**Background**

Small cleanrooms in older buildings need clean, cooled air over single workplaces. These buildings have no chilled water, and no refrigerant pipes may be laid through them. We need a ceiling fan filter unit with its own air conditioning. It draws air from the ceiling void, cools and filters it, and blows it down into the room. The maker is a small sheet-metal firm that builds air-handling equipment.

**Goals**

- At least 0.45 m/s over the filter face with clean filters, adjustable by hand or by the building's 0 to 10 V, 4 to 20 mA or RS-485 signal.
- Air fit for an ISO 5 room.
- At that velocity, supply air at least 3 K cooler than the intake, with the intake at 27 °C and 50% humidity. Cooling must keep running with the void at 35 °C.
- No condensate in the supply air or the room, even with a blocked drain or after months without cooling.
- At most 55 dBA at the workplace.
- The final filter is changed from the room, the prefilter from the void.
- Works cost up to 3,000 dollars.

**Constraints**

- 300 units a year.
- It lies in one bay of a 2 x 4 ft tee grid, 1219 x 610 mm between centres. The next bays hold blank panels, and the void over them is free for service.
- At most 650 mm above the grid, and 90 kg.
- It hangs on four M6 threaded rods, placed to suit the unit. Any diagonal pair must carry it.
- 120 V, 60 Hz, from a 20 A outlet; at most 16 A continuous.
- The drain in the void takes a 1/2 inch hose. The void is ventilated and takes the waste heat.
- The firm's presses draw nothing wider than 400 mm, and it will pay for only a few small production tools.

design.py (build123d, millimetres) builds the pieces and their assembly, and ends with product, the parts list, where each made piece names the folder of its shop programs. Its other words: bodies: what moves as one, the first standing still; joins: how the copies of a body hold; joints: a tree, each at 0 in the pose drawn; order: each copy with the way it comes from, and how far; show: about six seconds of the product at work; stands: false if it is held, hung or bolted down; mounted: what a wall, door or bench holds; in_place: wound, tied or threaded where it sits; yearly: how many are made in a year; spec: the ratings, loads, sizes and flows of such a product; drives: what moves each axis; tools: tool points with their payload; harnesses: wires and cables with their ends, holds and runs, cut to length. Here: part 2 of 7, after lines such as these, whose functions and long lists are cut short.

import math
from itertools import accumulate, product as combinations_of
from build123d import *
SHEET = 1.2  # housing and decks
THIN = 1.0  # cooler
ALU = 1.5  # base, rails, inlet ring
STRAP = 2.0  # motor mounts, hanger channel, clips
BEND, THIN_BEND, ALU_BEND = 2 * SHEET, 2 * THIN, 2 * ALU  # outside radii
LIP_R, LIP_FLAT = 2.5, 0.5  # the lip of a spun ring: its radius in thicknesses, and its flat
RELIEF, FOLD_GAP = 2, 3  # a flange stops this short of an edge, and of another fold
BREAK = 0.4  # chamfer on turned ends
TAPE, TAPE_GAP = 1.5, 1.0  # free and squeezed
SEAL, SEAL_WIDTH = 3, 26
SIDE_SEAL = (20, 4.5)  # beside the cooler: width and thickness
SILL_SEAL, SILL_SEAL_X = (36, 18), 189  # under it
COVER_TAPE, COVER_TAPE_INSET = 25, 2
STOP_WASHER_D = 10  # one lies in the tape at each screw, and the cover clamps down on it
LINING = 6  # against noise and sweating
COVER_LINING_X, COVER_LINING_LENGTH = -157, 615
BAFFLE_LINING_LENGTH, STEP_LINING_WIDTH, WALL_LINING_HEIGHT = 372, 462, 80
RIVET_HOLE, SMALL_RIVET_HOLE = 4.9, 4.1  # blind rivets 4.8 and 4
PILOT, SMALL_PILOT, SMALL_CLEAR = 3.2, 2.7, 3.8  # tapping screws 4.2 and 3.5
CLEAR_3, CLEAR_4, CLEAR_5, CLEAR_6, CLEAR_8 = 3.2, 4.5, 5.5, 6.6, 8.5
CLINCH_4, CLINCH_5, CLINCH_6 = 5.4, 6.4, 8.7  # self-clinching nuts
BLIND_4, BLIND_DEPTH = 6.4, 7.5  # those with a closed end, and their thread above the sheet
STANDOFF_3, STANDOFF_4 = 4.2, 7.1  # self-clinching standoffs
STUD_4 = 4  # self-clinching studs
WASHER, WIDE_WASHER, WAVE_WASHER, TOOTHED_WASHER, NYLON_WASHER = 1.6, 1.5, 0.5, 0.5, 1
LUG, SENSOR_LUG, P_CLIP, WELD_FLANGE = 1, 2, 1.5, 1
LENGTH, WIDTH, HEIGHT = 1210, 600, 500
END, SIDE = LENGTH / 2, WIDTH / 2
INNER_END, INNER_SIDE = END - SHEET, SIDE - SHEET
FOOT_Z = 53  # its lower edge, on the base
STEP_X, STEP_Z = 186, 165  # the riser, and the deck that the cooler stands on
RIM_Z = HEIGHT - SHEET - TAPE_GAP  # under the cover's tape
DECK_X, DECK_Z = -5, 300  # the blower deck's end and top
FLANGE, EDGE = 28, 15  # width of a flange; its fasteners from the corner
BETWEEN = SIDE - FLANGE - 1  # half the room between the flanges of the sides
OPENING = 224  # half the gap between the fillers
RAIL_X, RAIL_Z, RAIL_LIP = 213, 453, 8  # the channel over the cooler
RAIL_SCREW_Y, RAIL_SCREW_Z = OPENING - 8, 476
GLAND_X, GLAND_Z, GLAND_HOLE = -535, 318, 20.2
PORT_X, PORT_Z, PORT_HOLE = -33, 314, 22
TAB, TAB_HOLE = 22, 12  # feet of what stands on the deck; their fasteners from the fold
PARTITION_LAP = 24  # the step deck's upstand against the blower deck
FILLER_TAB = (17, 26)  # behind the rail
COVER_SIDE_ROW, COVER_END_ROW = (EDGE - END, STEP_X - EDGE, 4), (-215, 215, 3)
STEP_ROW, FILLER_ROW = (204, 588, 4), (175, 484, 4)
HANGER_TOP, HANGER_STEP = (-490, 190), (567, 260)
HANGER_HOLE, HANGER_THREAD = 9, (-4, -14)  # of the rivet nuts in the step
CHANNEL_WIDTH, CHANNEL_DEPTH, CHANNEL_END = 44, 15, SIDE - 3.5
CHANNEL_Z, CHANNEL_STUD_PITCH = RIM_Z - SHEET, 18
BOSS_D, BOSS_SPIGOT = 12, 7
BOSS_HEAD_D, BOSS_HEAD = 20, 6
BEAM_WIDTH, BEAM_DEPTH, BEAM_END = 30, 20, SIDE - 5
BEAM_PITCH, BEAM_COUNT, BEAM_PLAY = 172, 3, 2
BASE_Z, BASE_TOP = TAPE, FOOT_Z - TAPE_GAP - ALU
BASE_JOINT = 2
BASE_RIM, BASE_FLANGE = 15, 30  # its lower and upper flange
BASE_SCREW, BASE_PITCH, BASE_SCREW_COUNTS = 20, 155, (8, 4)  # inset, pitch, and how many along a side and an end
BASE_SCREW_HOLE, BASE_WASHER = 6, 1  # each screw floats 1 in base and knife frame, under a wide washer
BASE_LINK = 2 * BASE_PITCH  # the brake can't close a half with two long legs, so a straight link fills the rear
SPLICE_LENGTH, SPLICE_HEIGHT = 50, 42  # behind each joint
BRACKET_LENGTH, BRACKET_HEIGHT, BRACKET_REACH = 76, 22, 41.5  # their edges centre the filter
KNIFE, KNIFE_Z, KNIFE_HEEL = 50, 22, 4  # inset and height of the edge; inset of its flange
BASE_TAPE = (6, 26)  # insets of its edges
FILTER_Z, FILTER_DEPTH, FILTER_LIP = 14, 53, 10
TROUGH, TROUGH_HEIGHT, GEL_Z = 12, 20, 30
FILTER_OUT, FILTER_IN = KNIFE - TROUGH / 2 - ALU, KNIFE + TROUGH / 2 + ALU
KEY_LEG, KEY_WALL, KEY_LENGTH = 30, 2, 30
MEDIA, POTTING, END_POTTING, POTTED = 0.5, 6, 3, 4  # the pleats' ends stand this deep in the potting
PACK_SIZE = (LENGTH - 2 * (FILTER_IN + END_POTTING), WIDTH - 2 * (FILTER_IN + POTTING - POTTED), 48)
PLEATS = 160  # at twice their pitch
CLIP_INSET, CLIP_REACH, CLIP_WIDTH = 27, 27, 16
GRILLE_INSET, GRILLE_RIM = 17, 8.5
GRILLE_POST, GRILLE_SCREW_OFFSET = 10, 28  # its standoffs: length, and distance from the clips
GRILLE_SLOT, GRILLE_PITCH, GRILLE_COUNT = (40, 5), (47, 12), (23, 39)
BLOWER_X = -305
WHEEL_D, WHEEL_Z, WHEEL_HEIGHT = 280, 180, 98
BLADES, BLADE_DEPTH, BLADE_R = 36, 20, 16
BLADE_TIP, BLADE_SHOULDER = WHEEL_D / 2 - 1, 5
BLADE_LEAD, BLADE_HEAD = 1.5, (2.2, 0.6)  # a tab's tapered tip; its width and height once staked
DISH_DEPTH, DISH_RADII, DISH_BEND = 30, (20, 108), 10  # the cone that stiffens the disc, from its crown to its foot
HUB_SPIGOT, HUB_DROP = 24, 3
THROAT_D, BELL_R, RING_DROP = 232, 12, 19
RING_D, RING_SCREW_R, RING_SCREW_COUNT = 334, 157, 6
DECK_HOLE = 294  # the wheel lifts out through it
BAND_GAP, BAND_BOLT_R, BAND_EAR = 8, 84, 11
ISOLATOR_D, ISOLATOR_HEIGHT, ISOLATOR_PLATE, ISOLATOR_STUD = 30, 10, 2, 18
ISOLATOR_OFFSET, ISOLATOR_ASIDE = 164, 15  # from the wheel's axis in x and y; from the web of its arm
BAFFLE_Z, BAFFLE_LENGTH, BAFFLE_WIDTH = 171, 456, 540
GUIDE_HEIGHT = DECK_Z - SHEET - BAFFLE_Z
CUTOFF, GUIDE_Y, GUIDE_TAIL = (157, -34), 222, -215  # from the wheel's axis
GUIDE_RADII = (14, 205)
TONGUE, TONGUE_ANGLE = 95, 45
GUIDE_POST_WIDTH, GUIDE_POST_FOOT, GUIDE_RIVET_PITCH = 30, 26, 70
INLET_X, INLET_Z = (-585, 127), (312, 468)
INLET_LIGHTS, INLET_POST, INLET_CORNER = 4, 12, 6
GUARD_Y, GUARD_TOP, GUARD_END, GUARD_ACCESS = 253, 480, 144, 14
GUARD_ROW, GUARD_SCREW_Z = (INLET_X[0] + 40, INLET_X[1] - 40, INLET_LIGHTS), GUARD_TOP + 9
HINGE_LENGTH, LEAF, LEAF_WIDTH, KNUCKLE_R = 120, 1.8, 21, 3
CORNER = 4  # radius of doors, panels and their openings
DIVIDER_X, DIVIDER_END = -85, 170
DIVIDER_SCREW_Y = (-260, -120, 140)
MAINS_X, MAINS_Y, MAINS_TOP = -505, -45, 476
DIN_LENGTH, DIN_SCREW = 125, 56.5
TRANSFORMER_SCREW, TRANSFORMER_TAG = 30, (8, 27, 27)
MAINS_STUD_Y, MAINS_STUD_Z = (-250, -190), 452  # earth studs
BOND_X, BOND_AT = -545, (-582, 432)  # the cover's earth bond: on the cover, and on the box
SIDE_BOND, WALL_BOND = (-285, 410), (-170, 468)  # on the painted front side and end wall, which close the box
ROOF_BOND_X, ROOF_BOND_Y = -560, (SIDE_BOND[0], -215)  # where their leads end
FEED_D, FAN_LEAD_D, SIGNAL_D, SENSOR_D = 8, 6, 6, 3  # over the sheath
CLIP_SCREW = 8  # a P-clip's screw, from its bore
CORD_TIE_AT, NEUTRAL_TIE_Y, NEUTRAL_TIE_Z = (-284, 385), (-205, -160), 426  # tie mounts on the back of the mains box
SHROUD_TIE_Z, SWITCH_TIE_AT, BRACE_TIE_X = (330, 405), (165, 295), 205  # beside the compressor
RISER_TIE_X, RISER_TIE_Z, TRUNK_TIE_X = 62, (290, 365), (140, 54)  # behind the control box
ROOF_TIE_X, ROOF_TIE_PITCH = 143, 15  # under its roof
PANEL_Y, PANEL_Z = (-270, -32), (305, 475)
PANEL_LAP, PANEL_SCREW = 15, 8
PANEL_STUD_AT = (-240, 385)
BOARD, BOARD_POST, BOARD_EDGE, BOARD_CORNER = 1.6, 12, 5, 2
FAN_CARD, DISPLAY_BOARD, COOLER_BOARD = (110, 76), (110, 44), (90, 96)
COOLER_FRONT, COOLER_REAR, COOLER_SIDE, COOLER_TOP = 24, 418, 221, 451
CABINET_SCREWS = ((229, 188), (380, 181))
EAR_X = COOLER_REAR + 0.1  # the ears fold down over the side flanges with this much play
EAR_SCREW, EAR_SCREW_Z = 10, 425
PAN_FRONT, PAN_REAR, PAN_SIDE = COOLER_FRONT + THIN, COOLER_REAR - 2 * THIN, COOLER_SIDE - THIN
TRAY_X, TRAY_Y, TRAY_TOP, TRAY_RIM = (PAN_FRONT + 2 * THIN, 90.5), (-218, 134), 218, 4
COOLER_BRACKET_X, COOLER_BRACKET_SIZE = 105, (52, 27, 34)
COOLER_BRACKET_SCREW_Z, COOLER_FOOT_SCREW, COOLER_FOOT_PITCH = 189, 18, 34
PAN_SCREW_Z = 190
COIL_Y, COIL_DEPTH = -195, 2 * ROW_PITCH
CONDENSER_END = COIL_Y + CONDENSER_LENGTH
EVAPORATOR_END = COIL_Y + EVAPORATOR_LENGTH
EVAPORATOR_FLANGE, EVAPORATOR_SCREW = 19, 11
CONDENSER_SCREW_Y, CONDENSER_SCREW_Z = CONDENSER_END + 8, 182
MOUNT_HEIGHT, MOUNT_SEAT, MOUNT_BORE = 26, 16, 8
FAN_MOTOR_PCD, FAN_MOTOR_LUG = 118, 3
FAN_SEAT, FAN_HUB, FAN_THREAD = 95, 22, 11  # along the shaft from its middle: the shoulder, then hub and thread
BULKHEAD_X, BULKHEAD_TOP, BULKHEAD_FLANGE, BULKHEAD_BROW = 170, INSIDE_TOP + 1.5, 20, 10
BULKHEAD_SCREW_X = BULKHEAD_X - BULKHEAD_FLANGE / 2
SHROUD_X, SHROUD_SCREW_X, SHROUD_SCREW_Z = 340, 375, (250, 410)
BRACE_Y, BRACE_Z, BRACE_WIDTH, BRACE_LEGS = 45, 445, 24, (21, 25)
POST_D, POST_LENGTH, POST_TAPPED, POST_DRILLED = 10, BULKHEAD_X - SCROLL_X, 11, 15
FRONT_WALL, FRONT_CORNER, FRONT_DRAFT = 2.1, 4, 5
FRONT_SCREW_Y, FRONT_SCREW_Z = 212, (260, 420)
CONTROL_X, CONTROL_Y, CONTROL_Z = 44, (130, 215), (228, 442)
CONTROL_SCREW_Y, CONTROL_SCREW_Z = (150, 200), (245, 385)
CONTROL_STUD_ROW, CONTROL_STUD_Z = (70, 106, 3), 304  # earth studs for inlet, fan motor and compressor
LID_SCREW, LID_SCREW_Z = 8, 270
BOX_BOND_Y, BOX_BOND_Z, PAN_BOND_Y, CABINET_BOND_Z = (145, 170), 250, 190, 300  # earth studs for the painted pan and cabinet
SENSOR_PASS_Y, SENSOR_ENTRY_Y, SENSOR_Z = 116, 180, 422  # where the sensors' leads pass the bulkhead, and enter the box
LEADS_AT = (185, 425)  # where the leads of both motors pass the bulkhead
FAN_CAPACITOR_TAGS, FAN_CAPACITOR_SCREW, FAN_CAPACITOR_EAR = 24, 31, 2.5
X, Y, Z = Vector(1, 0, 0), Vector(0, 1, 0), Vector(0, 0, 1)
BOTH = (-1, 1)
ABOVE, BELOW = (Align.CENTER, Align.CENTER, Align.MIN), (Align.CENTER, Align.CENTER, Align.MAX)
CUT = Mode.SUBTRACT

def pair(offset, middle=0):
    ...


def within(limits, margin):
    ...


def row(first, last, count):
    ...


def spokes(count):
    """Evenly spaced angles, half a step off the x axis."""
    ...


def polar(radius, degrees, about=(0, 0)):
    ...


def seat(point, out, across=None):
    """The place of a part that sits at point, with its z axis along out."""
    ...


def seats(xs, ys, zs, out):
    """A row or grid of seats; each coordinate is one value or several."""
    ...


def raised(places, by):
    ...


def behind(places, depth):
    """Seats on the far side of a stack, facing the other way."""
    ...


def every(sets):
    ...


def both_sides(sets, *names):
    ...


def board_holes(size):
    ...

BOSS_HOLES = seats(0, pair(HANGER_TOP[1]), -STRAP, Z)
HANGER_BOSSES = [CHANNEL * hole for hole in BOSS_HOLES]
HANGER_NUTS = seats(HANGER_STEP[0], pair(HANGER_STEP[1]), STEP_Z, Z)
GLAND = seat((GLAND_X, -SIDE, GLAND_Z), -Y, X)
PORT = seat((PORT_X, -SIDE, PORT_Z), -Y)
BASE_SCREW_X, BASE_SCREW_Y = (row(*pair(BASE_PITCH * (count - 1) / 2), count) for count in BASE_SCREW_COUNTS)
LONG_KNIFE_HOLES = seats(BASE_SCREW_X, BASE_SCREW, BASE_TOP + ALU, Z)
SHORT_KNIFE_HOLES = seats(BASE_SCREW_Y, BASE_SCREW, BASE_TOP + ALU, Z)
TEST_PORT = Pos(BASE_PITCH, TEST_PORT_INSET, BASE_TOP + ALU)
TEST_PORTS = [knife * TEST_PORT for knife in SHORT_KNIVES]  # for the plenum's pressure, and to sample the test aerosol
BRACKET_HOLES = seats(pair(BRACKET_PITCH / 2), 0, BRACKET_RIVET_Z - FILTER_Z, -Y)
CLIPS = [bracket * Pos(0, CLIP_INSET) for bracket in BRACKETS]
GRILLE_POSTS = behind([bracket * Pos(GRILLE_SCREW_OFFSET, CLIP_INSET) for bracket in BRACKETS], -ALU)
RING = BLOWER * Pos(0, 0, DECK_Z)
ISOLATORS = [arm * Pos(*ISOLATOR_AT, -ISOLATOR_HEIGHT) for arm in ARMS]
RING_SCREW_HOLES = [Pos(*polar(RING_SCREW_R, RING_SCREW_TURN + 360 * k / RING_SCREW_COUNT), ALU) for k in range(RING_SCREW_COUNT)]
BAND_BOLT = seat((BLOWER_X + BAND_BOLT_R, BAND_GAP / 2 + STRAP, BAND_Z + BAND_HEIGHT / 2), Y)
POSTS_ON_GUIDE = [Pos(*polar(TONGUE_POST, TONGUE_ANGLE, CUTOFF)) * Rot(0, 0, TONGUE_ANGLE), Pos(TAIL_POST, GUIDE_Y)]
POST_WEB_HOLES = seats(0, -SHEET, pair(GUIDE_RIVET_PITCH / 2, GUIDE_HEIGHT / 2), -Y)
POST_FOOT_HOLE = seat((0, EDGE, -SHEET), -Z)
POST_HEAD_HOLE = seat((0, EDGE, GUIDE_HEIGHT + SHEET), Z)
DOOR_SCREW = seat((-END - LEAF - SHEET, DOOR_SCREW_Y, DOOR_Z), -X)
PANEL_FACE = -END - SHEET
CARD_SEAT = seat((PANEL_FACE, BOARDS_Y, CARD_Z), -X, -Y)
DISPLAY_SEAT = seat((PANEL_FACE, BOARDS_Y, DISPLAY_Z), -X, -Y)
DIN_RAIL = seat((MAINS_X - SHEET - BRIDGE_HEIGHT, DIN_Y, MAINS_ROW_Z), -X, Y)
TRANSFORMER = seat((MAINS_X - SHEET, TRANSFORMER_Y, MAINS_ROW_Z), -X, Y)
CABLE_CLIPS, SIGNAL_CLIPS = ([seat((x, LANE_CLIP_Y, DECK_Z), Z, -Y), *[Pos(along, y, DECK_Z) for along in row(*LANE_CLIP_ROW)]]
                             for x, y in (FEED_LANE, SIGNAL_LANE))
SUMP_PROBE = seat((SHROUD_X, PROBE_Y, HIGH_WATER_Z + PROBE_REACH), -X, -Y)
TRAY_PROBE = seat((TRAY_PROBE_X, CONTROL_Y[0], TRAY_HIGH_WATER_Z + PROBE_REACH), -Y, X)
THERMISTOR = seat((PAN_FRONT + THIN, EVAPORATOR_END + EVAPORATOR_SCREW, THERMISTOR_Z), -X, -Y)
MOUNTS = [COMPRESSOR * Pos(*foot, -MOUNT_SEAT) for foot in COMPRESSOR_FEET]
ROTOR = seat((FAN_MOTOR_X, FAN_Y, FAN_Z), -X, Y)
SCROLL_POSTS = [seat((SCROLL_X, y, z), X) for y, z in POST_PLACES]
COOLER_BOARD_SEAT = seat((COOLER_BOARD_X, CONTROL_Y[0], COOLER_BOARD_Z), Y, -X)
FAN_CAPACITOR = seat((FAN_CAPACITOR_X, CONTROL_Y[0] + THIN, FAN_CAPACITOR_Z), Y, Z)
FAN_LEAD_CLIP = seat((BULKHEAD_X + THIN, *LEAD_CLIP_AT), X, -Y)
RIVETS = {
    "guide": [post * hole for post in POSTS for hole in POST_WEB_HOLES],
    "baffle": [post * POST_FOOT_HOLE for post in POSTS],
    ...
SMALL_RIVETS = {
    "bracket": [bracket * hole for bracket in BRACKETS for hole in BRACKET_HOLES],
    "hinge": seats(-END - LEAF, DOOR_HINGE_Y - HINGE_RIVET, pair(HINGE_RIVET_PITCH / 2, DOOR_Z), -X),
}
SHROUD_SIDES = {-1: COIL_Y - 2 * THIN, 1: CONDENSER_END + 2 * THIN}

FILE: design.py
SCREWS = {
    "guard head": seats(row(*GUARD_ROW), SIDE, GUARD_SCREW_Z, Y),
    "divider": seats(DIVIDER_X - TAB_HOLE, DIVIDER_SCREW_Y, DECK_Z + SHEET, Z),
    "cable clip": [clip * Pos(0, FEED_D / 2 + CLIP_SCREW, P_CLIP) for clip in CABLE_CLIPS],
    "signal clip": [clip * Pos(0, SIGNAL_D / 2 + CLIP_SCREW, P_CLIP) for clip in SIGNAL_CLIPS],
    "lead clip": [FAN_LEAD_CLIP * Pos(0, FAN_LEAD_D / 2 + CLIP_SCREW, P_CLIP)],
    "transformer": [TRANSFORMER * Pos(x, 0, THIN) for x in pair(TRANSFORMER_SCREW)],
    "top-hat rail": [DIN_RAIL * Pos(x, 0, THIN) for x in pair(DIN_SCREW)],
    "panel": seats(PANEL_FACE, within(PANEL_Y, PANEL_SCREW), within(PANEL_Z, PANEL_SCREW), -X),
    "evaporator": seats(PAN_FRONT, (COIL_Y - EVAPORATOR_SCREW, EVAPORATOR_END + EVAPORATOR_SCREW), PAN_SCREW_Z, -X),
    "condenser": seats(PAN_REAR, CONDENSER_SCREW_Y, CONDENSER_SCREW_Z, X),
    "control box": seats(BULKHEAD_X + THIN, CONTROL_SCREW_Y, CONTROL_SCREW_Z, X),
    "control lid": [seat(((CONTROL_X + BULKHEAD_X) / 2, CONTROL_Y[1] - LID_SCREW, CONTROL_Z[1] + THIN), Z),
                    seat((CONTROL_X - THIN, CONTROL_Y[1] - LID_SCREW, LID_SCREW_Z), -X)],
    "fan capacitor": [FAN_CAPACITOR * Pos(FAN_CAPACITOR_SCREW, 0, FAN_CAPACITOR_EAR)],
    "brace": seats(SHROUD_X + THIN, BRACE_Y, BRACE_Z - TAB_HOLE, X),
    **{("bulkhead", way): seats(BULKHEAD_SCREW_X, way * PAN_SIDE, PAN_SCREW_Z, way * Y) for way in BOTH},
    **{("shroud", way): seats(SHROUD_SCREW_X, SHROUD_SIDES[way], SHROUD_SCREW_Z, way * Y) for way in BOTH},
    **{("cabinet", way): [seat((x, way * COOLER_SIDE, z), way * Y) for x, z in CABINET_SCREWS] for way in BOTH},
    "front": seats(COOLER_FRONT - FRONT_WALL, pair(FRONT_SCREW_Y), FRONT_SCREW_Z, -X),
    "thermistor": raised([THERMISTOR], SENSOR_LUG),
    "sump probe": raised([SUMP_PROBE], SENSOR_LUG),
    "tray probe": raised([TRAY_PROBE], SENSOR_LUG),
    **{("cooler bracket", way): seats(COOLER_BRACKET_X, way * (COOLER_SIDE + SHEET), COOLER_BRACKET_SCREW_Z, way * Y) for way in BOTH},
    "cooler foot": seats(pair(COOLER_FOOT_PITCH / 2, COOLER_BRACKET_X), pair(COOLER_SIDE + COOLER_FOOT_SCREW), STEP_Z + SHEET, Z),
}
TRAY_POCKETS = raised(SCREWS["evaporator"], PAN_FRONT - TRAY_X[0])
COVER_SCREWS = {
    "front": seats(row(*COVER_SIDE_ROW), EDGE - SIDE, HEIGHT, Z),
    "rear": seats(row(*COVER_SIDE_ROW), SIDE - EDGE, HEIGHT, Z),
    "end": seats(EDGE - END, row(*COVER_END_ROW), HEIGHT, Z),
    "rail": seats(STEP_X - EDGE, row(*COVER_END_ROW), HEIGHT, Z),
}
STOP_WASHERS = behind(every(COVER_SCREWS), SHEET)
FILLER_SCREWS = {("filler", way): seats(STEP_X, way * (SIDE - EDGE), row(*FILLER_ROW), X) for way in BOTH}
RAIL_SCREWS = seats(STEP_X + SHEET, pair(RAIL_SCREW_Y), RAIL_SCREW_Z, X)
RING_SCREWS = [RING * hole for hole in RING_SCREW_HOLES]
GRILLE_SCREWS = raised(GRILLE_POSTS, GRILLE_POST + THIN)
FAN_MOTOR_SCREWS = behind([ROTOR * Pos(*polar(FAN_MOTOR_PCD / 2, turn)) for turn in spokes(4)], FAN_MOTOR_LUG)
EAR_SCREWS = seats(EAR_X, (COIL_Y - EAR_SCREW, CONDENSER_END + EAR_SCREW), EAR_SCREW_Z, X)  # blunt, and too short to reach a tube
BASE_SCREWS = {
    **{("base side", way): seats(BASE_SCREW_X, way * (SIDE - BASE_SCREW), BASE_TOP - ALU, -Z) for way in BOTH},
    **{("base end", way): seats(way * (END - BASE_SCREW), BASE_SCREW_Y, BASE_TOP - ALU, -Z) for way in BOTH},
}
BLIND_NUTS = {key: behind(places, FOOT_Z + SHEET - BASE_TOP + ALU) for key, places in BASE_SCREWS.items()}
SCREWS_4 = {
    "grille": GRILLE_SCREWS,
    "fan motor": FAN_MOTOR_SCREWS,
    "post rear": raised(SCROLL_POSTS, POST_LENGTH + THIN),
    "post front": behind(SCROLL_POSTS, THIN),
    **{key: raised(places, BASE_WASHER) for key, places in BASE_SCREWS.items()},
}
SCREWS_5 = {"ring": RING_SCREWS, "clip": behind(CLIPS, STRAP + WAVE_WASHER), "test port": behind(TEST_PORTS, ALU + NYLON_WASHER)}
CLINCH_NUTS_4 = {
    **{key: behind(places, HEIGHT - RIM_Z + SHEET) for key, places in COVER_SCREWS.items()},
    "door": behind([DOOR_SCREW], LEAF + 2 * SHEET),
    "fan motor": behind(FAN_MOTOR_SCREWS, FAN_MOTOR_LUG + STRAP),
    "ear": behind(EAR_SCREWS, EAR_X - PAN_REAR + THIN),
}
CLINCH_NUTS_5 = {
    "ring": behind(RING_SCREWS, ALU + SHEET),
    "clip": raised(CLIPS, ALU),
    "test port": TEST_PORTS,
    **{key: behind(places, 2 * SHEET) for key, places in FILLER_SCREWS.items()},
}
CHANNEL_STUDS = {side: seats(pair(CHANNEL_STUD_PITCH / 2, HANGER_TOP[0]), way * (SIDE - EDGE), RIM_Z, -Z)
                 for side, way in zip(("front", "rear"), BOTH)}
BOARD_POSTS = {
    "card": behind([CARD_SEAT * hole for hole in board_holes(FAN_CARD)], 0),
    "display": behind([DISPLAY_SEAT * hole for hole in board_holes(DISPLAY_BOARD)], 0),
    "cooler": [COOLER_BOARD_SEAT * hole for hole in board_holes(COOLER_BOARD)],
}
BOARD_SCREWS = {key: raised(places, BOARD_POST + BOARD) for key, places in BOARD_POSTS.items()}
WASHERS_6 = {
    "wheel": raised([ROTOR], FAN_SEAT + FAN_HUB),
    "fan": behind([ROTOR], FAN_SEAT + FAN_HUB),
}
NUTS_6 = {
    "arm": raised(ISOLATORS, ISOLATOR_HEIGHT + STRAP),
    "band": behind([BAND_BOLT], BAND_GAP + 2 * STRAP),
    "compressor": raised(MOUNTS, WELD_FLANGE + MOUNT_HEIGHT + WIDE_WASHER),
    **{key: raised(places, WASHER) for key, places in WASHERS_6.items()},
}
SENSOR_GROMMET = seat((BULKHEAD_X + THIN, SENSOR_PASS_Y, SENSOR_Z), X, Y)
SENSOR_ENTRY = seat((CONTROL_X, SENSOR_ENTRY_Y, SENSOR_Z), -X, Y)
TIE_MOUNTS = {  # the wires run along the x axis of each
    "cord": [seat((MAINS_X - SHEET, *CORD_TIE_AT), -X, Z)],
    "neutral": [seat((MAINS_X - SHEET, y, NEUTRAL_TIE_Z), -X, Y) for y in NEUTRAL_TIE_Y],
    "switch": [seat((SHROUD_X, *SWITCH_TIE_AT), -X, -Y)],
    "shroud": [seat((SHROUD_X, SENSOR_PASS_Y, z), -X, Z) for z in SHROUD_TIE_Z],
    "brace": [seat((BRACE_TIE_X, BRACE_Y, BRACE_Z - SHEET), -Z, -X)],
    "riser": [seat((RISER_TIE_X, CONTROL_Y[0], z), -Y, Z) for z in RISER_TIE_Z],
    "trunk": [seat((x, CONTROL_Y[0], SENSOR_Z), -Y, -X) for x in TRUNK_TIE_X],
    "roof": [seat((ROOF_TIE_X, y, CONTROL_Z[1] - THIN), -Z, -X) for y in pair(ROOF_TIE_PITCH / 2, LEADS_AT[0])],
}
TIE_HOSTS = {"Mains box": ("cord", "neutral"), "Shroud": ("switch", "shroud"), "Brace": ("brace",),
             "Control box": ("riser", "trunk", "roof")}
TIE_HOLES = {host: [place for key in keys for place in TIE_MOUNTS[key]] for host, keys in TIE_HOSTS.items()}
COVER_STUD = seat((BOND_X, 0, HEIGHT - SHEET), -Z, Y)
EARTH_STUDS = {
    **{use: [seat((MAINS_X, y, MAINS_STUD_Z), -X, -Y)] for use, y in zip(("cord", "link"), MAINS_STUD_Y)},
    "to cover": [seat((BOND_AT[0], MAINS_Y - SHEET, BOND_AT[1]), Y, Z)],
    **{use: [seat((ROOF_BOND_X, y, MAINS_TOP), -Z, -X)] for use, y in zip(("to front", "to end"), ROOF_BOND_Y)},
    "front": [seat((-INNER_END, *SIDE_BOND), X, Z)],
    "end": [seat((-END, *WALL_BOND), X, -Y)],
    "panel": [seat((PANEL_FACE, *PANEL_STUD_AT), X, -Z)],
    **{use: [seat((x, CONTROL_Y[0], CONTROL_STUD_Z), Y, Z)] for use, x in zip(("inlet", "fan", "compressor"), row(*CONTROL_STUD_ROW))},
    **{use: [seat((CONTROL_X + THIN, y, BOX_BOND_Z), -X, way * Z)] for use, y, way in zip(("to pan", "to cabinet"), BOX_BOND_Y, BOTH)},
    "pan": [seat((PAN_FRONT, PAN_BOND_Y, PAN_SCREW_Z), X, -Y)],
    "cabinet": [seat((COOLER_FRONT, FRONT_SCREW_Y, CABINET_BOND_Z), X, -Y)],
}
MAINS_BOX_EARTHS = ("cord", "link", "to cover", "to front", "to end")
CONTROL_BOX_EARTHS = ("inlet", "fan", "compressor", "to pan", "to cabinet")
SMALL_LUGS = {key: raised(EARTH_STUDS[key], THIN) for key in (*CONTROL_BOX_EARTHS, "pan", "cabinet")}
EARTH_LUGS = {
    **{key: raised(studs, SHEET) for key, studs in EARTH_STUDS.items() if key not in SMALL_LUGS},
    "cover": raised([COVER_STUD], WELD_FLANGE),
}
EARTH_WASHERS = {key: raised(lugs, LUG) for key, lugs in {**EARTH_LUGS, **SMALL_LUGS}.items()}
EARTH_NUTS = {key: raised(washers, TOOTHED_WASHER) for key, washers in EARTH_WASHERS.items()}


# ---------------------------------------------------------------- features, used inside a BuildPart

def across_y(y):
    """The x-z plane at y; what is extruded from it grows toward -y."""
    return Plane.XZ.offset(-y)


def block(xs, ys, zs, mode=Mode.ADD):
    with Locations((sum(xs) / 2, sum(ys) / 2, sum(zs) / 2)):
        Box(abs(xs[1] - xs[0]), abs(ys[1] - ys[0]), abs(zs[1] - zs[0]), mode=mode)


def window(us, vs, radius=0, mode=Mode.ADD):
    """A rectangle between limits, in a sketch."""
    with Locations((sum(us) / 2, sum(vs) / 2)):
        if radius:
            RectangleRounded(abs(us[1] - us[0]), abs(vs[1] - vs[0]), radius, mode=mode)
        else:
            Rectangle(abs(us[1] - us[0]), abs(vs[1] - vs[0]), mode=mode)


def holes(places, d, reach=6):
    with Locations(*places):
        Cylinder(d / 2, 2 * reach, mode=CUT)


def turned(*profile, mode=Mode.ADD):
    """Revolves a profile of (radius, z) about the z axis."""
    with BuildSketch(Plane.XZ) as section:
        Polygon(*profile, align=None)
    revolve(section.sketch, Axis.Z, mode=mode)


def flange(start, end, back, rise, length, t, mitres=(0, 0), relief=False):
    """A square fold. Its outside corner runs from start to end; the sheet lies toward back and the flange stands toward rise.
    With relief, the sheet is first cut back for the fold and slit at both its ends."""
    start, run, r = Vector(start), (Vector(end) - Vector(start)).length, 2 * t
    along = (Vector(end) - start) / run

    def face(*corners):
        return Face(Wire.make_polygon([start + along * s + back * u + rise * v for s, u, v in corners]))

    if relief:
        slit = 1.25 * t
        notch = [(-slit, -t), (-slit, r + t), (0, r + t), (0, r), (run, r), (run, r + t), (run + slit, r + t), (run + slit, -t)]
        extrude(face(*[(s, u, 0) for s, u in notch]), t, rise, mode=CUT)
    revolve(face((0, r, 0), (run, r, 0), (run, r, t), (0, r, t)), Axis(start + (back + rise) * r, rise.cross(back)), 90)
    extrude(face((0, 0, r), (run, 0, r), (run - mitres[1], 0, length), (mitres[0], 0, length)), t, back)


def setback(radius, into, out):
    """From a corner to where its bend begins."""
    return radius * math.tan(math.radians(into.get_angle(out) / 2))


def folded(corners, t, radii=None):
    """Section of a folded strip: corners lie on one face, with the metal on their left; radii are inside."""
    corners = [Vector(*corner) for corner in corners]
    ways = [(b - a).normalized() for a, b in zip(corners, corners[1:])]
    lefts = [Z.cross(way) for way in ways]
    edges = [Edge.make_line(corners[k], corners[k] + lefts[k] * t) for k in (0, -1)]
    for depth in (0, t):
        last = corners[0] + lefts[0] * depth
        for k, inside in enumerate(radii or [t] * (len(corners) - 2)):
            hand = math.copysign(1, ways[k].cross(ways[k + 1]).Z)
            r = inside + t * (hand > 0)
            centre = corners[k + 1] - ways[k] * setback(r, ways[k], ways[k + 1]) + lefts[k] * hand * r
            arc = [centre + left * (depth - hand * r) for left in (lefts[k], (lefts[k] + lefts[k + 1]).normalized(), lefts[k + 1])]
            edges += [Edge.make_line(last, arc[0]), Edge.make_three_point_arc(*arc)]
            last = arc[2]
        edges.append(Edge.make_line(last, corners[-1] + lefts[-1] * depth))
    section = Face(Wire(edges))
    return section if section.normal_at().Z > 0 else -section


def route(corners, radius=None):
    """Centre line of a bent tube; without a radius, each bend is as wide as its neighbours allow."""
    corners, edges = [Vector(corner) for corner in corners], []
    last = corners[0]
    for before, corner, after in zip(corners, corners[1:], corners[2:]):
        into, out = (corner - before).normalized(), (after - corner).normalized()
        reach = setback(radius, into, out) if radius else min((corner - before).length, (after - corner).length) / 2 - 0.5
        if (corner - into * reach - last).length > 0.001:
            edges.append(Edge.make_line(last, corner - into * reach))
        last = corner + out * reach
        edges.append(Edge.make_tangent_arc(corner - into * reach, into, last))
    return Wire([*edges, Edge.make_line(last, corners[-1])])


def tube(path, d, wall):
    with BuildPart() as line:
        with BuildSketch(Plane(path @ 0, z_dir=path % 0)):
            Circle(d / 2)
            Circle(d / 2 - wall, mode=CUT)
        sweep(path=path)
    return line.part

def vane_arc(outer, depth, radius):
    """A forward-curved blade on the x axis of a wheel that turns anticlockwise: its centre, the way to its middle, and half its angle."""
    heel, tip = Vector(outer - depth, 0), Vector(outer, 0).rotate(Axis.Z, math.degrees(0.45 * depth / outer))
    chord = tip - heel
    centre = (heel + tip) / 2 + Z.cross(chord.normalized()) * math.sqrt(radius ** 2 - chord.length ** 2 / 4)
    return centre, ((heel + tip) / 2 - centre).normalized(), math.degrees(math.asin(chord.length / 2 / radius))


def vane(outer, depth, radius, t, trim=0.0):
    """Section of that blade; trim shortens both ends."""
    centre, middle, half = vane_arc(outer, depth, radius)
    half -= math.degrees(trim / radius)
    hollow, back = ([centre + middle.rotate(Axis.Z, turn) * r for turn in (-half, 0, half)] for r in pair(t / 2, radius))
    return Face(Wire([Edge.make_three_point_arc(*back), Edge.make_line(back[2], hollow[2]),
                      Edge.make_three_point_arc(*hollow[::-1]), Edge.make_line(hollow[0], back[0])]))


def mitred_rail(section, half_length):
    """An extrusion along x, sawn at 45 degrees; section is (inset, z), and half_length holds at inset 0."""
    with BuildPart() as rail:
        with BuildSketch(Plane.YZ):
            Polygon(*section, align=None)
        extrude(amount=half_length, both=True)
        with BuildSketch():
            Polygon((-half_length, 0), (half_length, 0), (0, half_length), align=None)
        extrude(amount=HEIGHT, both=True, mode=Mode.INTERSECT)
    return rail.part


def pad(length, width, thickness):
    with BuildPart() as sheet:
        Box(length, width, thickness, align=ABOVE)
    return sheet.part


# ---------------------------------------------------------------- housing

def side_panel(way):
    """The stepped side at y = way * SIDE, with what both sides have in common."""
    y, riser, low, high = way * SIDE, STEP_X - SHEET, FOOT_Z + BEND, RIM_Z - BEND
    tall_end, low_end, inward = BEND - INNER_END, INNER_END - BEND, -way * Y
    post_top = high if way < 0 else DECK_Z - FOLD_GAP  # at the rear, the end flange stops under the prefilter
    with BuildPart() as panel:
        with BuildSketch(across_y(y)):
            window((tall_end, low_end), (low, high))
            window((riser - BEND, low_end), (STEP_Z, high), mode=CUT)
            window((riser - 2 * RELIEF, riser), (STEP_Z, STEP_Z + RELIEF), mode=CUT)
        extrude(amount=way * SHEET)
        flange((tall_end, y, RIM_Z), (riser - BEND, y, RIM_Z), -Z, inward, FLANGE, SHEET)
        flange((tall_end, y, FOOT_Z), (low_end, y, FOOT_Z), Z, inward, FLANGE, SHEET)
        flange((riser, y, STEP_Z + RELIEF), (riser, y, high), -X, inward, FLANGE, SHEET)
        flange((INNER_END, y, low), (INNER_END, y, STEP_Z - BEND), -X, inward, FLANGE, SHEET)
        flange((-INNER_END, y, low), (-INNER_END, y, post_top), X, inward, FLANGE, SHEET)
        holes([place for name in ("deck", "step", "low end", "tall end") for place in RIVETS[name, way]], RIVET_HOLE)
        holes(FILLER_SCREWS["filler", way], CLINCH_5)
        holes(COVER_SCREWS["front" if way < 0 else "rear"], CLINCH_4)
        holes(every(CHANNEL_STUDS), STUD_4)
        holes(BLIND_NUTS["base side", way], BLIND_4)
    return panel.part


def make_front_side():
    with BuildPart() as panel:
        add(side_panel(-1))
        holes([GLAND], GLAND_HOLE)
        holes([PORT], PORT_HOLE)
        holes(EARTH_STUDS["front"], STUD_4)
    return panel.part


def make_rear_side():
    with BuildPart() as panel:
        add(side_panel(1))
        block((-END, BEND - INNER_END), (INNER_SIDE, SIDE), (DECK_Z, RIM_Z - 5))  # land for the door's seal
        with BuildSketch(across_y(SIDE)):  # air inlet
            posts = row(INLET_X[0] - INLET_POST, INLET_X[1], INLET_LIGHTS + 1)
            for left, right in zip(posts, posts[1:]):
                window((left + INLET_POST, right), INLET_Z, INLET_CORNER)
        extrude(amount=SHEET, mode=CUT)
        holes(SCREWS["guard head"], CLEAR_4)
    return panel.part


def make_end_wall():
    with BuildPart() as wall:
        with BuildSketch(Plane.YZ.offset(-END)):
            window(pair(INNER_SIDE - 0.3), (FOOT_Z, RIM_Z))
            window((GUARD_Y, SIDE), (DECK_Z - 0.5, GUARD_TOP), mode=CUT)
            window(within(PANEL_Y, PANEL_LAP), within(PANEL_Z, PANEL_LAP), CORNER, CUT)
        extrude(amount=SHEET)
        flange((-END, -BETWEEN, RIM_Z), (-END, BETWEEN, RIM_Z), -Z, X, FLANGE, SHEET, relief=True)
        flange((-END, -BETWEEN, FOOT_Z), (-END, BETWEEN, FOOT_Z), Z, X, FLANGE, SHEET, relief=True)
        holes(RIVETS["tall end", -1] + RIVETS["tall end", 1] + RIVETS["deck end"], RIVET_HOLE)
        holes(SMALL_RIVETS["hinge"], SMALL_RIVET_HOLE)
        holes([*COVER_SCREWS["end"], DOOR_SCREW], CLINCH_4)
        holes(BLIND_NUTS["base end", -1], BLIND_4)
        holes(SCREWS["panel"], PILOT)
        holes(EARTH_STUDS["end"], STUD_4)
    return wall.part


def make_step_deck():
    """The deck under the cooler, folded down into the low end wall."""
    half = INNER_SIDE - BEND
    with BuildPart() as deck:
        with BuildSketch(Plane.XZ):
            add(folded([(END, FOOT_Z), (END, STEP_Z), (DECK_X + SHEET, STEP_Z), (DECK_X + SHEET, STEP_Z + PARTITION_LAP)], SHEET))
        extrude(amount=half, both=True)
        for way in BOTH:
            flange((DECK_X + 5, way * INNER_SIDE, STEP_Z), (END - 4, way * INNER_SIDE, STEP_Z), -way * Y, -Z, FLANGE, SHEET)
        flange((END, -BETWEEN, FOOT_Z), (END, BETWEEN, FOOT_Z), Z, -X, FLANGE, SHEET, relief=True)
        holes(RIVETS["partition"] + both_sides(RIVETS, "step", "low end"), RIVET_HOLE)
        holes(HANGER_NUTS, HANGER_HOLE)
        holes(BLIND_NUTS["base end", 1], BLIND_4)
        holes(SCREWS["cooler foot"], PILOT)
    return deck.part


def make_top_cover():
    with BuildPart() as cover:
        with BuildSketch(Plane.XY.offset(HEIGHT)):
            window((-END, STEP_X + SHEET), pair(SIDE - 0.5), 2)
        extrude(amount=-SHEET)
        holes(every(COVER_SCREWS), CLEAR_4)
        holes(raised(HANGER_BOSSES, BOSS_SPIGOT), BOSS_D + 1)
    return cover.part


def cross_channel(width, depth, half_length, t):
    """A channel along y, with its back upward on z = 0."""
    with BuildSketch(Plane.XZ) as section:
        add(folded([(width / 2, -depth), (width / 2, 0), (-width / 2, 0), (-width / 2, -depth)], t))
    extrude(section.sketch, half_length, both=True)


def make_hanger_channel():  # bears up under the flanges of both sides, so that the cover carries no load
    with BuildPart() as channel:
        cross_channel(CHANNEL_WIDTH, CHANNEL_DEPTH, CHANNEL_END, STRAP)
        with BuildSketch():
            with GridLocations(CHANNEL_STUD_PITCH, WIDTH, 2, 2):
                SlotCenterToCenter(2 * EDGE + 2, CLEAR_4, rotation=90)
        extrude(amount=-STRAP, mode=CUT)
        holes(BOSS_HOLES, BOSS_D + 0.2)
    return channel.part


def make_hanger_boss():
    with BuildPart() as boss:
        Cylinder(BOSS_D / 2, BOSS_SPIGOT, align=ABOVE)
        chamfer(boss.edges().sort_by(Axis.Z)[-1], BREAK)
        Cylinder(BOSS_HEAD_D / 2, BOSS_HEAD, align=BELOW)
        Hole(3)  # M6, for a hanger rod
    return boss.part


def make_channel_gasket():  # seals the cover round the bosses
    with BuildPart() as gasket:
        Box(SEAL_WIDTH, 2 * BETWEEN, SEAL, align=ABOVE)
        holes(BOSS_HOLES, BOSS_D)
    return gasket.part


def make_deck_beam():  # one takes the hanger nuts, and two lie under the cooler's sump and sill
    with BuildPart() as beam:
        cross_channel(BEAM_WIDTH, BEAM_DEPTH, BEAM_END, SHEET)
        holes(seats(0, pair(HANGER_STEP[1]), 0, Z), HANGER_HOLE)
    return beam.part


def make_front_filler():
    """With the cover, the rail and both fillers unscrewed, and its two plugs pulled, the cooler comes out whole."""
    with BuildPart() as filler:
        with BuildSketch(Plane.YZ.offset(STEP_X)):
            window((1 - SIDE, -OPENING), (STEP_Z + 0.3, RIM_Z))
            window((-OPENING, FILLER_TAB[0] - OPENING), pair(FILLER_TAB[1] / 2, RAIL_SCREW_Z))
        extrude(amount=-SHEET)
        flange((STEP_X, -OPENING, STEP_Z + 0.3), (STEP_X, -OPENING, RAIL_Z), -Y, -X, FLANGE, SHEET, relief=True)
        holes(FILLER_SCREWS["filler", -1], CLEAR_5)
        holes(RAIL_SCREWS, SMALL_PILOT)
    return filler.part


def make_rear_filler():
    with BuildPart() as filler:
        mirror(make_front_filler(), about=Plane.XZ)
    return filler.part


def make_rail():
    web, lip, floor = STEP_X + SHEET, RAIL_X - SHEET, RAIL_Z + SHEET
    with BuildPart() as rail:
        with BuildSketch(Plane.XZ):
            add(folded([(lip, RAIL_Z + RAIL_LIP), (lip, floor), (web, floor), (web, RIM_Z), (web - FLANGE, RIM_Z)], SHEET))
        extrude(amount=OPENING - 1, both=True)
        holes(COVER_SCREWS["rail"], CLINCH_4)
        holes(RAIL_SCREWS, SMALL_CLEAR)
    return rail.part


def make_cover_gasket():
    with BuildPart() as gasket:
        with BuildSketch(Plane.XY.offset(RIM_Z)):
            for inset, mode in ((COVER_TAPE_INSET, Mode.ADD), (COVER_TAPE_INSET + COVER_TAPE, CUT)):
                window(within((-END, STEP_X + 1), inset), pair(SIDE - inset), mode=mode)
        extrude(amount=TAPE)
        holes(STOP_WASHERS, STOP_WASHER_D)
    return gasket.part


def make_cooler_gasket():  # across the top of the cabinet, under the rail
    return pad(SEAL_WIDTH, 2 * (COOLER_SIDE - THIN), SEAL)


def make_side_gasket():  # down each side of the cabinet, behind the filler
    return pad(SIDE_SEAL[0], RAIL_Z - STEP_Z, SIDE_SEAL[1])


def make_sill_seal():
    return pad(SILL_SEAL[0], 2 * COOLER_SIDE, SILL_SEAL[1])


def make_cover_lining():
    return pad(COVER_LINING_LENGTH, 2 * BETWEEN - LINING, LINING)


def make_step_lining():  # beside each beam
    return pad(BEAM_PITCH - BEAM_WIDTH - 4, STEP_LINING_WIDTH, LINING)


def make_baffle_lining():
    return pad(BAFFLE_LINING_LENGTH, 2 * GUIDE_Y, LINING)


def make_wall_lining():  # faces each outlet of the scroll
    return pad(2 * BETWEEN - LINING, WALL_LINING_HEIGHT, LINING)


# ---------------------------------------------------------------- base, HEPA filter, grille

def base_holes():
    holes(SMALL_RIVETS["bracket"], SMALL_RIVET_HOLE)
    holes(every(BASE_SCREWS), BASE_SCREW_HOLE)


def make_base_half():
    start = {-1: BASE_JOINT / 2, 1: (BASE_LINK + BASE_JOINT) / 2}
    with BuildPart() as base:
        with BuildSketch(Plane.XY.offset(BASE_Z + ALU_BEND)):
            add(folded([(start[-1], -SIDE), (END, -SIDE), (END, SIDE), (start[1], SIDE)], ALU))
        extrude(amount=BASE_TOP - BASE_Z - 2 * ALU_BEND)
        corner = ALU_BEND + 0.5
        for z, back, width in ((BASE_Z, Z, BASE_RIM), (BASE_TOP, -Z, BASE_FLANGE)):
            mitre = width - ALU_BEND
            flange((END, corner - SIDE, z), (END, SIDE - corner, z), back, -X, width, ALU, (mitre, mitre))
            for way in BOTH:
                flange((start[way], way * SIDE, z), (END - corner, way * SIDE, z), back, -way * Y, width, ALU, (0, mitre))
        base_holes()
    return base.part


def make_tall_end_base():
    with BuildPart() as base:
        mirror(make_base_half(), Plane.YZ)
    return base.part


def make_base_link():
    with BuildPart() as link:
        with BuildSketch(Plane.YZ):
            add(folded([(SIDE - BASE_RIM, BASE_Z), (SIDE, BASE_Z), (SIDE, BASE_TOP), (SIDE - BASE_FLANGE, BASE_TOP)], ALU))
        extrude(amount=(BASE_LINK - BASE_JOINT) / 2, both=True)
        base_holes()
    return link.part


def make_base_splice():  # bedded in sealant behind a joint, so that no air passes from the ceiling void to the room
    with BuildPart() as splice:
        with BuildSketch():
            RectangleRounded(SPLICE_LENGTH, SPLICE_HEIGHT, CORNER)
        extrude(amount=ALU)
    return splice.part


def knife_section():  # two ribs bear on the housing, with the tape between them
    top, (outer, inner), (near, far) = BASE_TOP + ALU, pair(ALU / 2, KNIFE), BASE_TAPE
    ribs = [(FLANGE, top), (FLANGE, FOOT_Z), (far, FOOT_Z), (far, top), (near, top), (near, FOOT_Z), (KNIFE_HEEL, FOOT_Z)]
    return [(KNIFE_HEEL, BASE_TOP), (outer, BASE_TOP), (outer, KNIFE_Z), (inner, KNIFE_Z), (inner, top), *ribs]


def knife_rail(half_length, screws):
    with BuildPart() as rail:
        add(mitred_rail(knife_section(), half_length))
        holes(screws, BASE_SCREW_HOLE)
    return rail.part


def make_long_knife_rail():
    return knife_rail(END, LONG_KNIFE_HOLES)


def make_short_knife_rail():
    with BuildPart() as rail:
        add(knife_rail(SIDE, SHORT_KNIFE_HOLES))
        holes([TEST_PORT], CLINCH_5)
    return rail.part


def tape_frame(outer, inner, thickness, mode=Mode.ADD):
    """A closed run between two insets."""
    with BuildSketch() as run:
        Rectangle(LENGTH - 2 * outer, WIDTH - 2 * outer)
        Rectangle(LENGTH - 2 * inner, WIDTH - 2 * inner, mode=CUT)
    extrude(run.sketch, thickness, mode=mode)


def make_base_gasket():
    with BuildPart() as gasket:
        tape_frame(*BASE_TAPE, TAPE)
        holes(raised(every(BASE_SCREWS), BASE_TOP - ALU), CLEAR_4)
    return gasket.part


def make_grid_gasket():  # the unit's weight squeezes it on the tees of a 2 x 4 ft ceiling grid
    with BuildPart() as gasket:
        tape_frame(ALU_BEND, BASE_RIM, TAPE)
    return gasket.part


def make_clip_bracket():
    with BuildPart() as bracket:
        with BuildSketch(Plane.YZ):
            add(folded([(ALU, BRACKET_HEIGHT), (ALU, 0), (BRACKET_REACH, 0)], ALU))
        extrude(amount=BRACKET_LENGTH / 2, both=True)
        holes(BRACKET_HOLES, SMALL_RIVET_HOLE)
        holes([Pos(0, CLIP_INSET)], CLINCH_5)
        holes([Pos(GRILLE_SCREW_OFFSET, CLIP_INSET)], STANDOFF_4)
    return bracket.part


def make_filter_clip():
    with BuildPart() as clip:
        with BuildSketch():
            SlotCenterPoint((0, (CLIP_REACH - CLIP_WIDTH / 2) / 2), (0, 0), CLIP_WIDTH)
            Circle(CLEAR_5 / 2 - 0.1, mode=CUT)
        extrude(amount=-STRAP)
    return clip.part


def filter_section():  # a channel for the pack, with the gel trough outside it
    wall, lip, top = FILTER_IN - ALU, FILTER_IN + FILTER_LIP, FILTER_DEPTH
    channel = [(lip, 0), (lip, ALU), (FILTER_IN, ALU), (FILTER_IN, top - ALU), (lip, top - ALU), (lip, top), (wall, top)]
    trough = [(wall, ALU), (FILTER_OUT + ALU, ALU), (FILTER_OUT + ALU, TROUGH_HEIGHT), (FILTER_OUT, TROUGH_HEIGHT)]
    return [(FILTER_OUT, 0), *channel, *trough]


def make_long_filter_rail():
    return mitred_rail(filter_section(), END)


def make_short_filter_rail():
    return mitred_rail(filter_section(), SIDE)


def make_corner_key():  # stock angle, bonded over each mitre
    tip = KEY_LEG - KEY_WALL
    with BuildPart() as key:
        with BuildSketch():
            window((-KEY_WALL, tip), (-KEY_WALL, tip))
            window((0, tip), (0, tip), mode=CUT)
        extrude(amount=-KEY_LENGTH)
    return key.part


def pleat_section():
    half, depth = PACK_SIZE[0] / 2, PACK_SIZE[2]
    folds = [(x, depth * (k % 2)) for k, x in enumerate(row(MEDIA - half, half - MEDIA, 2 * PLEATS + 1))]
    slope = depth * MEDIA * PLEATS / half  # upright thickness of the slanted sheet
    under, over = [(x, max(z - slope, 0)) for x, z in folds], [(x, max(z, slope)) for x, z in folds]
    last_leaf = [(half, 0), (half, depth), (half - MEDIA, depth)]
    return [*under, *last_leaf, *over[::-1], *[(-x, z) for x, z in last_leaf[::-1]]]


def make_potting():  # poured round the open ends of the pleats in a long rail
    height = FILTER_DEPTH - 2 * ALU
    with BuildPart() as potting:
        Box(LENGTH - 2 * FILTER_IN, height, POTTING, align=ABOVE)
        with BuildSketch(Plane((0, height / 2, POTTING), x_dir=X, z_dir=-Z)):
            Polygon(*pleat_section(), align=None)
        extrude(amount=POTTED, mode=CUT)
    return potting.part


def make_end_potting():  # bonds the last leaf to a short rail
    return pad(WIDTH - 2 * (FILTER_IN + POTTING), FILTER_DEPTH - 2 * ALU, END_POTTING)


def make_hepa_pack():
    with BuildPart() as pack:
        with BuildSketch(Plane.XZ):
            Polygon(*pleat_section(), align=None)
        extrude(amount=PACK_SIZE[1] / 2, both=True)
    return pack.part


def make_gel_seal():  # as the knife edge parts it
    with BuildPart() as gel:
        tape_frame(*pair(TROUGH / 2, KNIFE), FILTER_Z + ALU - GEL_Z)
        tape_frame(*pair(ALU / 2, KNIFE), KNIFE_Z - GEL_Z, CUT)
    return gel.part


def grille_pan(slots=()):
    x, y = END - GRILLE_INSET, SIDE - GRILLE_INSET
    screw_holes = [Pos(place.position.X, place.position.Y) * Wire.make_circle(CLEAR_4 / 2) for place in GRILLE_SCREWS]
    field = Solid.extrude(Face(Wire.make_rect(2 * (x - THIN_BEND), 2 * (y - THIN_BEND)), [*slots, *screw_holes]), Z * THIN)
    with BuildPart() as grille:
        for way in BOTH:
            flange((THIN_BEND - x, way * y, 0), (x - THIN_BEND, way * y, 0), -way * Y, Z, GRILLE_RIM, THIN)
            flange((way * x, THIN_BEND + 1 - y, 0), (way * x, y - THIN_BEND - 1, 0), -way * X, Z, GRILLE_RIM, THIN)
        add(field, clean=False)
    return grille.part


def make_grille():
    return grille_pan([place * Wire.make_rect(*GRILLE_SLOT) for place in GridLocations(*GRILLE_PITCH, *GRILLE_COUNT)])


# ---------------------------------------------------------------- blower and air path

def make_blower_deck():
    """Parts the suction side from the pressure side; its end folds down to the step deck."""
    half, mitre, foot = INNER_SIDE - BEND, FLANGE - BEND, FOOT_Z + 4
    with BuildPart() as deck:
        with BuildSketch(Plane.XZ):
            add(folded([(DECK_X, foot), (DECK_X, DECK_Z), (BEND - INNER_END, DECK_Z)], SHEET))
        extrude(amount=half, both=True)
        block(pair(5, DECK_X), pair(BETWEEN), (foot, STEP_Z - SHEET), CUT)  # the plenum runs on under the step
        for way in BOTH:
            y = way * INNER_SIDE
            flange((BEND - INNER_END, y, DECK_Z), (DECK_X - FOLD_GAP, y, DECK_Z), -way * Y, -Z, FLANGE, SHEET, (0, mitre))
            flange((DECK_X, y, foot), (DECK_X, y, DECK_Z - FOLD_GAP), -way * Y, -X, FLANGE, SHEET, (0, mitre))
        flange((-INNER_END, -BETWEEN, DECK_Z), (-INNER_END, BETWEEN, DECK_Z), X, -Z, FLANGE, SHEET)
        holes([RING], DECK_HOLE)
        holes(both_sides(RIVETS, "deck") + RIVETS["deck end"] + RIVETS["partition"] + RIVETS["post"] + RIVETS["mains box"], RIVET_HOLE)
        holes(RING_SCREWS, CLINCH_5)
        holes(ISOLATORS, CLEAR_6)
        holes(SCREWS["divider"] + SCREWS["cable clip"] + SCREWS["signal clip"], PILOT)
    return deck.part


def make_blower_beam():
    """Stiffens the deck under two of the motor's mounts."""
    with BuildPart() as beam:
        cross_channel(BEAM_WIDTH, BEAM_DEPTH, BEAM_END, SHEET)
        holes(seats(0, pair(ISOLATOR_OFFSET), 0, Z), CLINCH_6)
    return beam.part


def make_scroll_guide():
    r = GUIDE_RADII[1] + SHEET
    centre = (CUTOFF[0] - r, GUIDE_Y - r)
    crossings = [math.degrees(math.asin((y - centre[1]) / r)) for y in pair(BEAM_WIDTH / 2 + BEAM_PLAY, ISOLATOR_OFFSET)]
    with BuildPart() as guide:
        with BuildSketch():
            add(folded([polar(TONGUE, TONGUE_ANGLE, CUTOFF), CUTOFF, (CUTOFF[0], GUIDE_Y), (GUIDE_TAIL, GUIDE_Y)], SHEET, GUIDE_RADII))
        extrude(amount=GUIDE_HEIGHT)
        with BuildSketch(Plane.XY.offset(GUIDE_HEIGHT)):  # a beam passes here
            Polygon(centre, *[polar(2 * r, turn, centre) for turn in crossings], align=None)
        extrude(amount=-BEAM_DEPTH - BEAM_PLAY, mode=CUT)
        holes([post * hole for post in POSTS_ON_GUIDE for hole in POST_WEB_HOLES], RIVET_HOLE)
    return guide.part


def make_guide_post():
    with BuildPart() as post:
        with BuildSketch(Plane.YZ):
            add(folded([(GUIDE_POST_FOOT, GUIDE_HEIGHT), (0, GUIDE_HEIGHT), (0, 0), (GUIDE_POST_FOOT, 0)], SHEET))
        extrude(amount=GUIDE_POST_WIDTH / 2, both=True)
        holes([*POST_WEB_HOLES, POST_FOOT_HOLE, POST_HEAD_HOLE], RIVET_HOLE)
    return post.part


def make_baffle():
    half, z = BAFFLE_WIDTH / 2, BAFFLE_Z
    with BuildPart() as baffle:
        with BuildSketch(Plane.YZ.offset(BLOWER_X)):
            add(folded([(half, z - EDGE), (half, z), (-half, z), (-half, z - EDGE)], SHEET))
        extrude(amount=BAFFLE_LENGTH / 2, both=True)
        holes(RIVETS["baffle"], RIVET_HOLE)
    return baffle.part


def bell_mouth(rim, throat, bell, top, bottom, t):
    """A flange, a bell and a throat, whose edge turns in as a small stiffening lip."""
    r, lip = throat / 2, LIP_R * t
    with BuildSketch(Plane.XZ) as section:
        add(folded([(rim / 2, top), (r, top), (r, bottom + t), (r - lip - LIP_FLAT, bottom + t)], t, [bell, lip]))
    revolve(section.sketch, Axis.Z)


def make_inlet_ring():
    """Lies between motor and wheel, and lifts out with them."""
    with BuildPart() as ring:
        bell_mouth(RING_D, THROAT_D, BELL_R, ALU, -RING_DROP, ALU)
        holes(RING_SCREW_HOLES, CLEAR_5)
    return ring.part


def blade_slots():
    """A slot for the tab of each blade."""
    with BuildSketch() as slots:
        with PolarLocations(0, BLADES):
            add(vane(BLADE_TIP, BLADE_DEPTH, BLADE_R, THIN + 0.2, BLADE_SHOULDER - 0.1))
    return slots.sketch


def dish_section(inner, outer):
    crown, foot = DISH_RADII
    return folded([(inner, DISH_DEPTH), (crown, DISH_DEPTH), (foot, 0), (outer, 0)], SHEET, [DISH_BEND] * 2)


def make_wheel_disc():
    """Dished up to the hub, so that the cage can't wobble on it."""
    with BuildPart() as disc:
        with BuildSketch(Plane.XZ):
            add(dish_section(HUB_SPIGOT / 2 + 0.05, WHEEL_D / 2))
        revolve(axis=Axis.Z)
        extrude(blade_slots(), SHEET, dir=Z, mode=CUT)
    return disc.part


def make_wheel_ring():
    with BuildPart() as ring:
        with BuildSketch():
            Circle(WHEEL_D / 2)
            Circle(BLADE_TIP - BLADE_DEPTH, mode=CUT)
            add(blade_slots(), mode=CUT)
        extrude(amount=SHEET)
    return ring.part


def blade_body():
    with BuildSketch(Plane.XY.offset(SHEET)) as section:
        add(vane(BLADE_TIP, BLADE_DEPTH, BLADE_R, THIN))
    extrude(section.sketch, WHEEL_HEIGHT - 2 * SHEET)
    with BuildSketch() as tabs:
        add(vane(BLADE_TIP, BLADE_DEPTH, BLADE_R, THIN, BLADE_SHOULDER))
    extrude(tabs.sketch, WHEEL_HEIGHT)


def blade_blank():
    """Before staking: the tapered tips of its tabs find their slots."""
    with BuildPart() as blade:
        blade_body()
        for end, way in zip((0, WHEEL_HEIGHT), BOTH):
            for lead in (0, BLADE_LEAD):
                with BuildSketch(Plane.XY.offset(end + way * lead)):
                    add(vane(BLADE_TIP, BLADE_DEPTH, BLADE_R, THIN, BLADE_SHOULDER + lead))
            loft()
    return blade.part


def make_wheel_blade():
    """One stroke of a press stakes the tabs of all blades over disc and ring."""
    width, height = BLADE_HEAD
    with BuildPart() as blade:
        blade_body()
        with BuildSketch(Plane.XY.offset(-height), Plane.XY.offset(WHEEL_HEIGHT)):
            add(vane(BLADE_TIP, BLADE_DEPTH, BLADE_R, width, BLADE_SHOULDER))
        extrude(amount=height)
    return blade.part
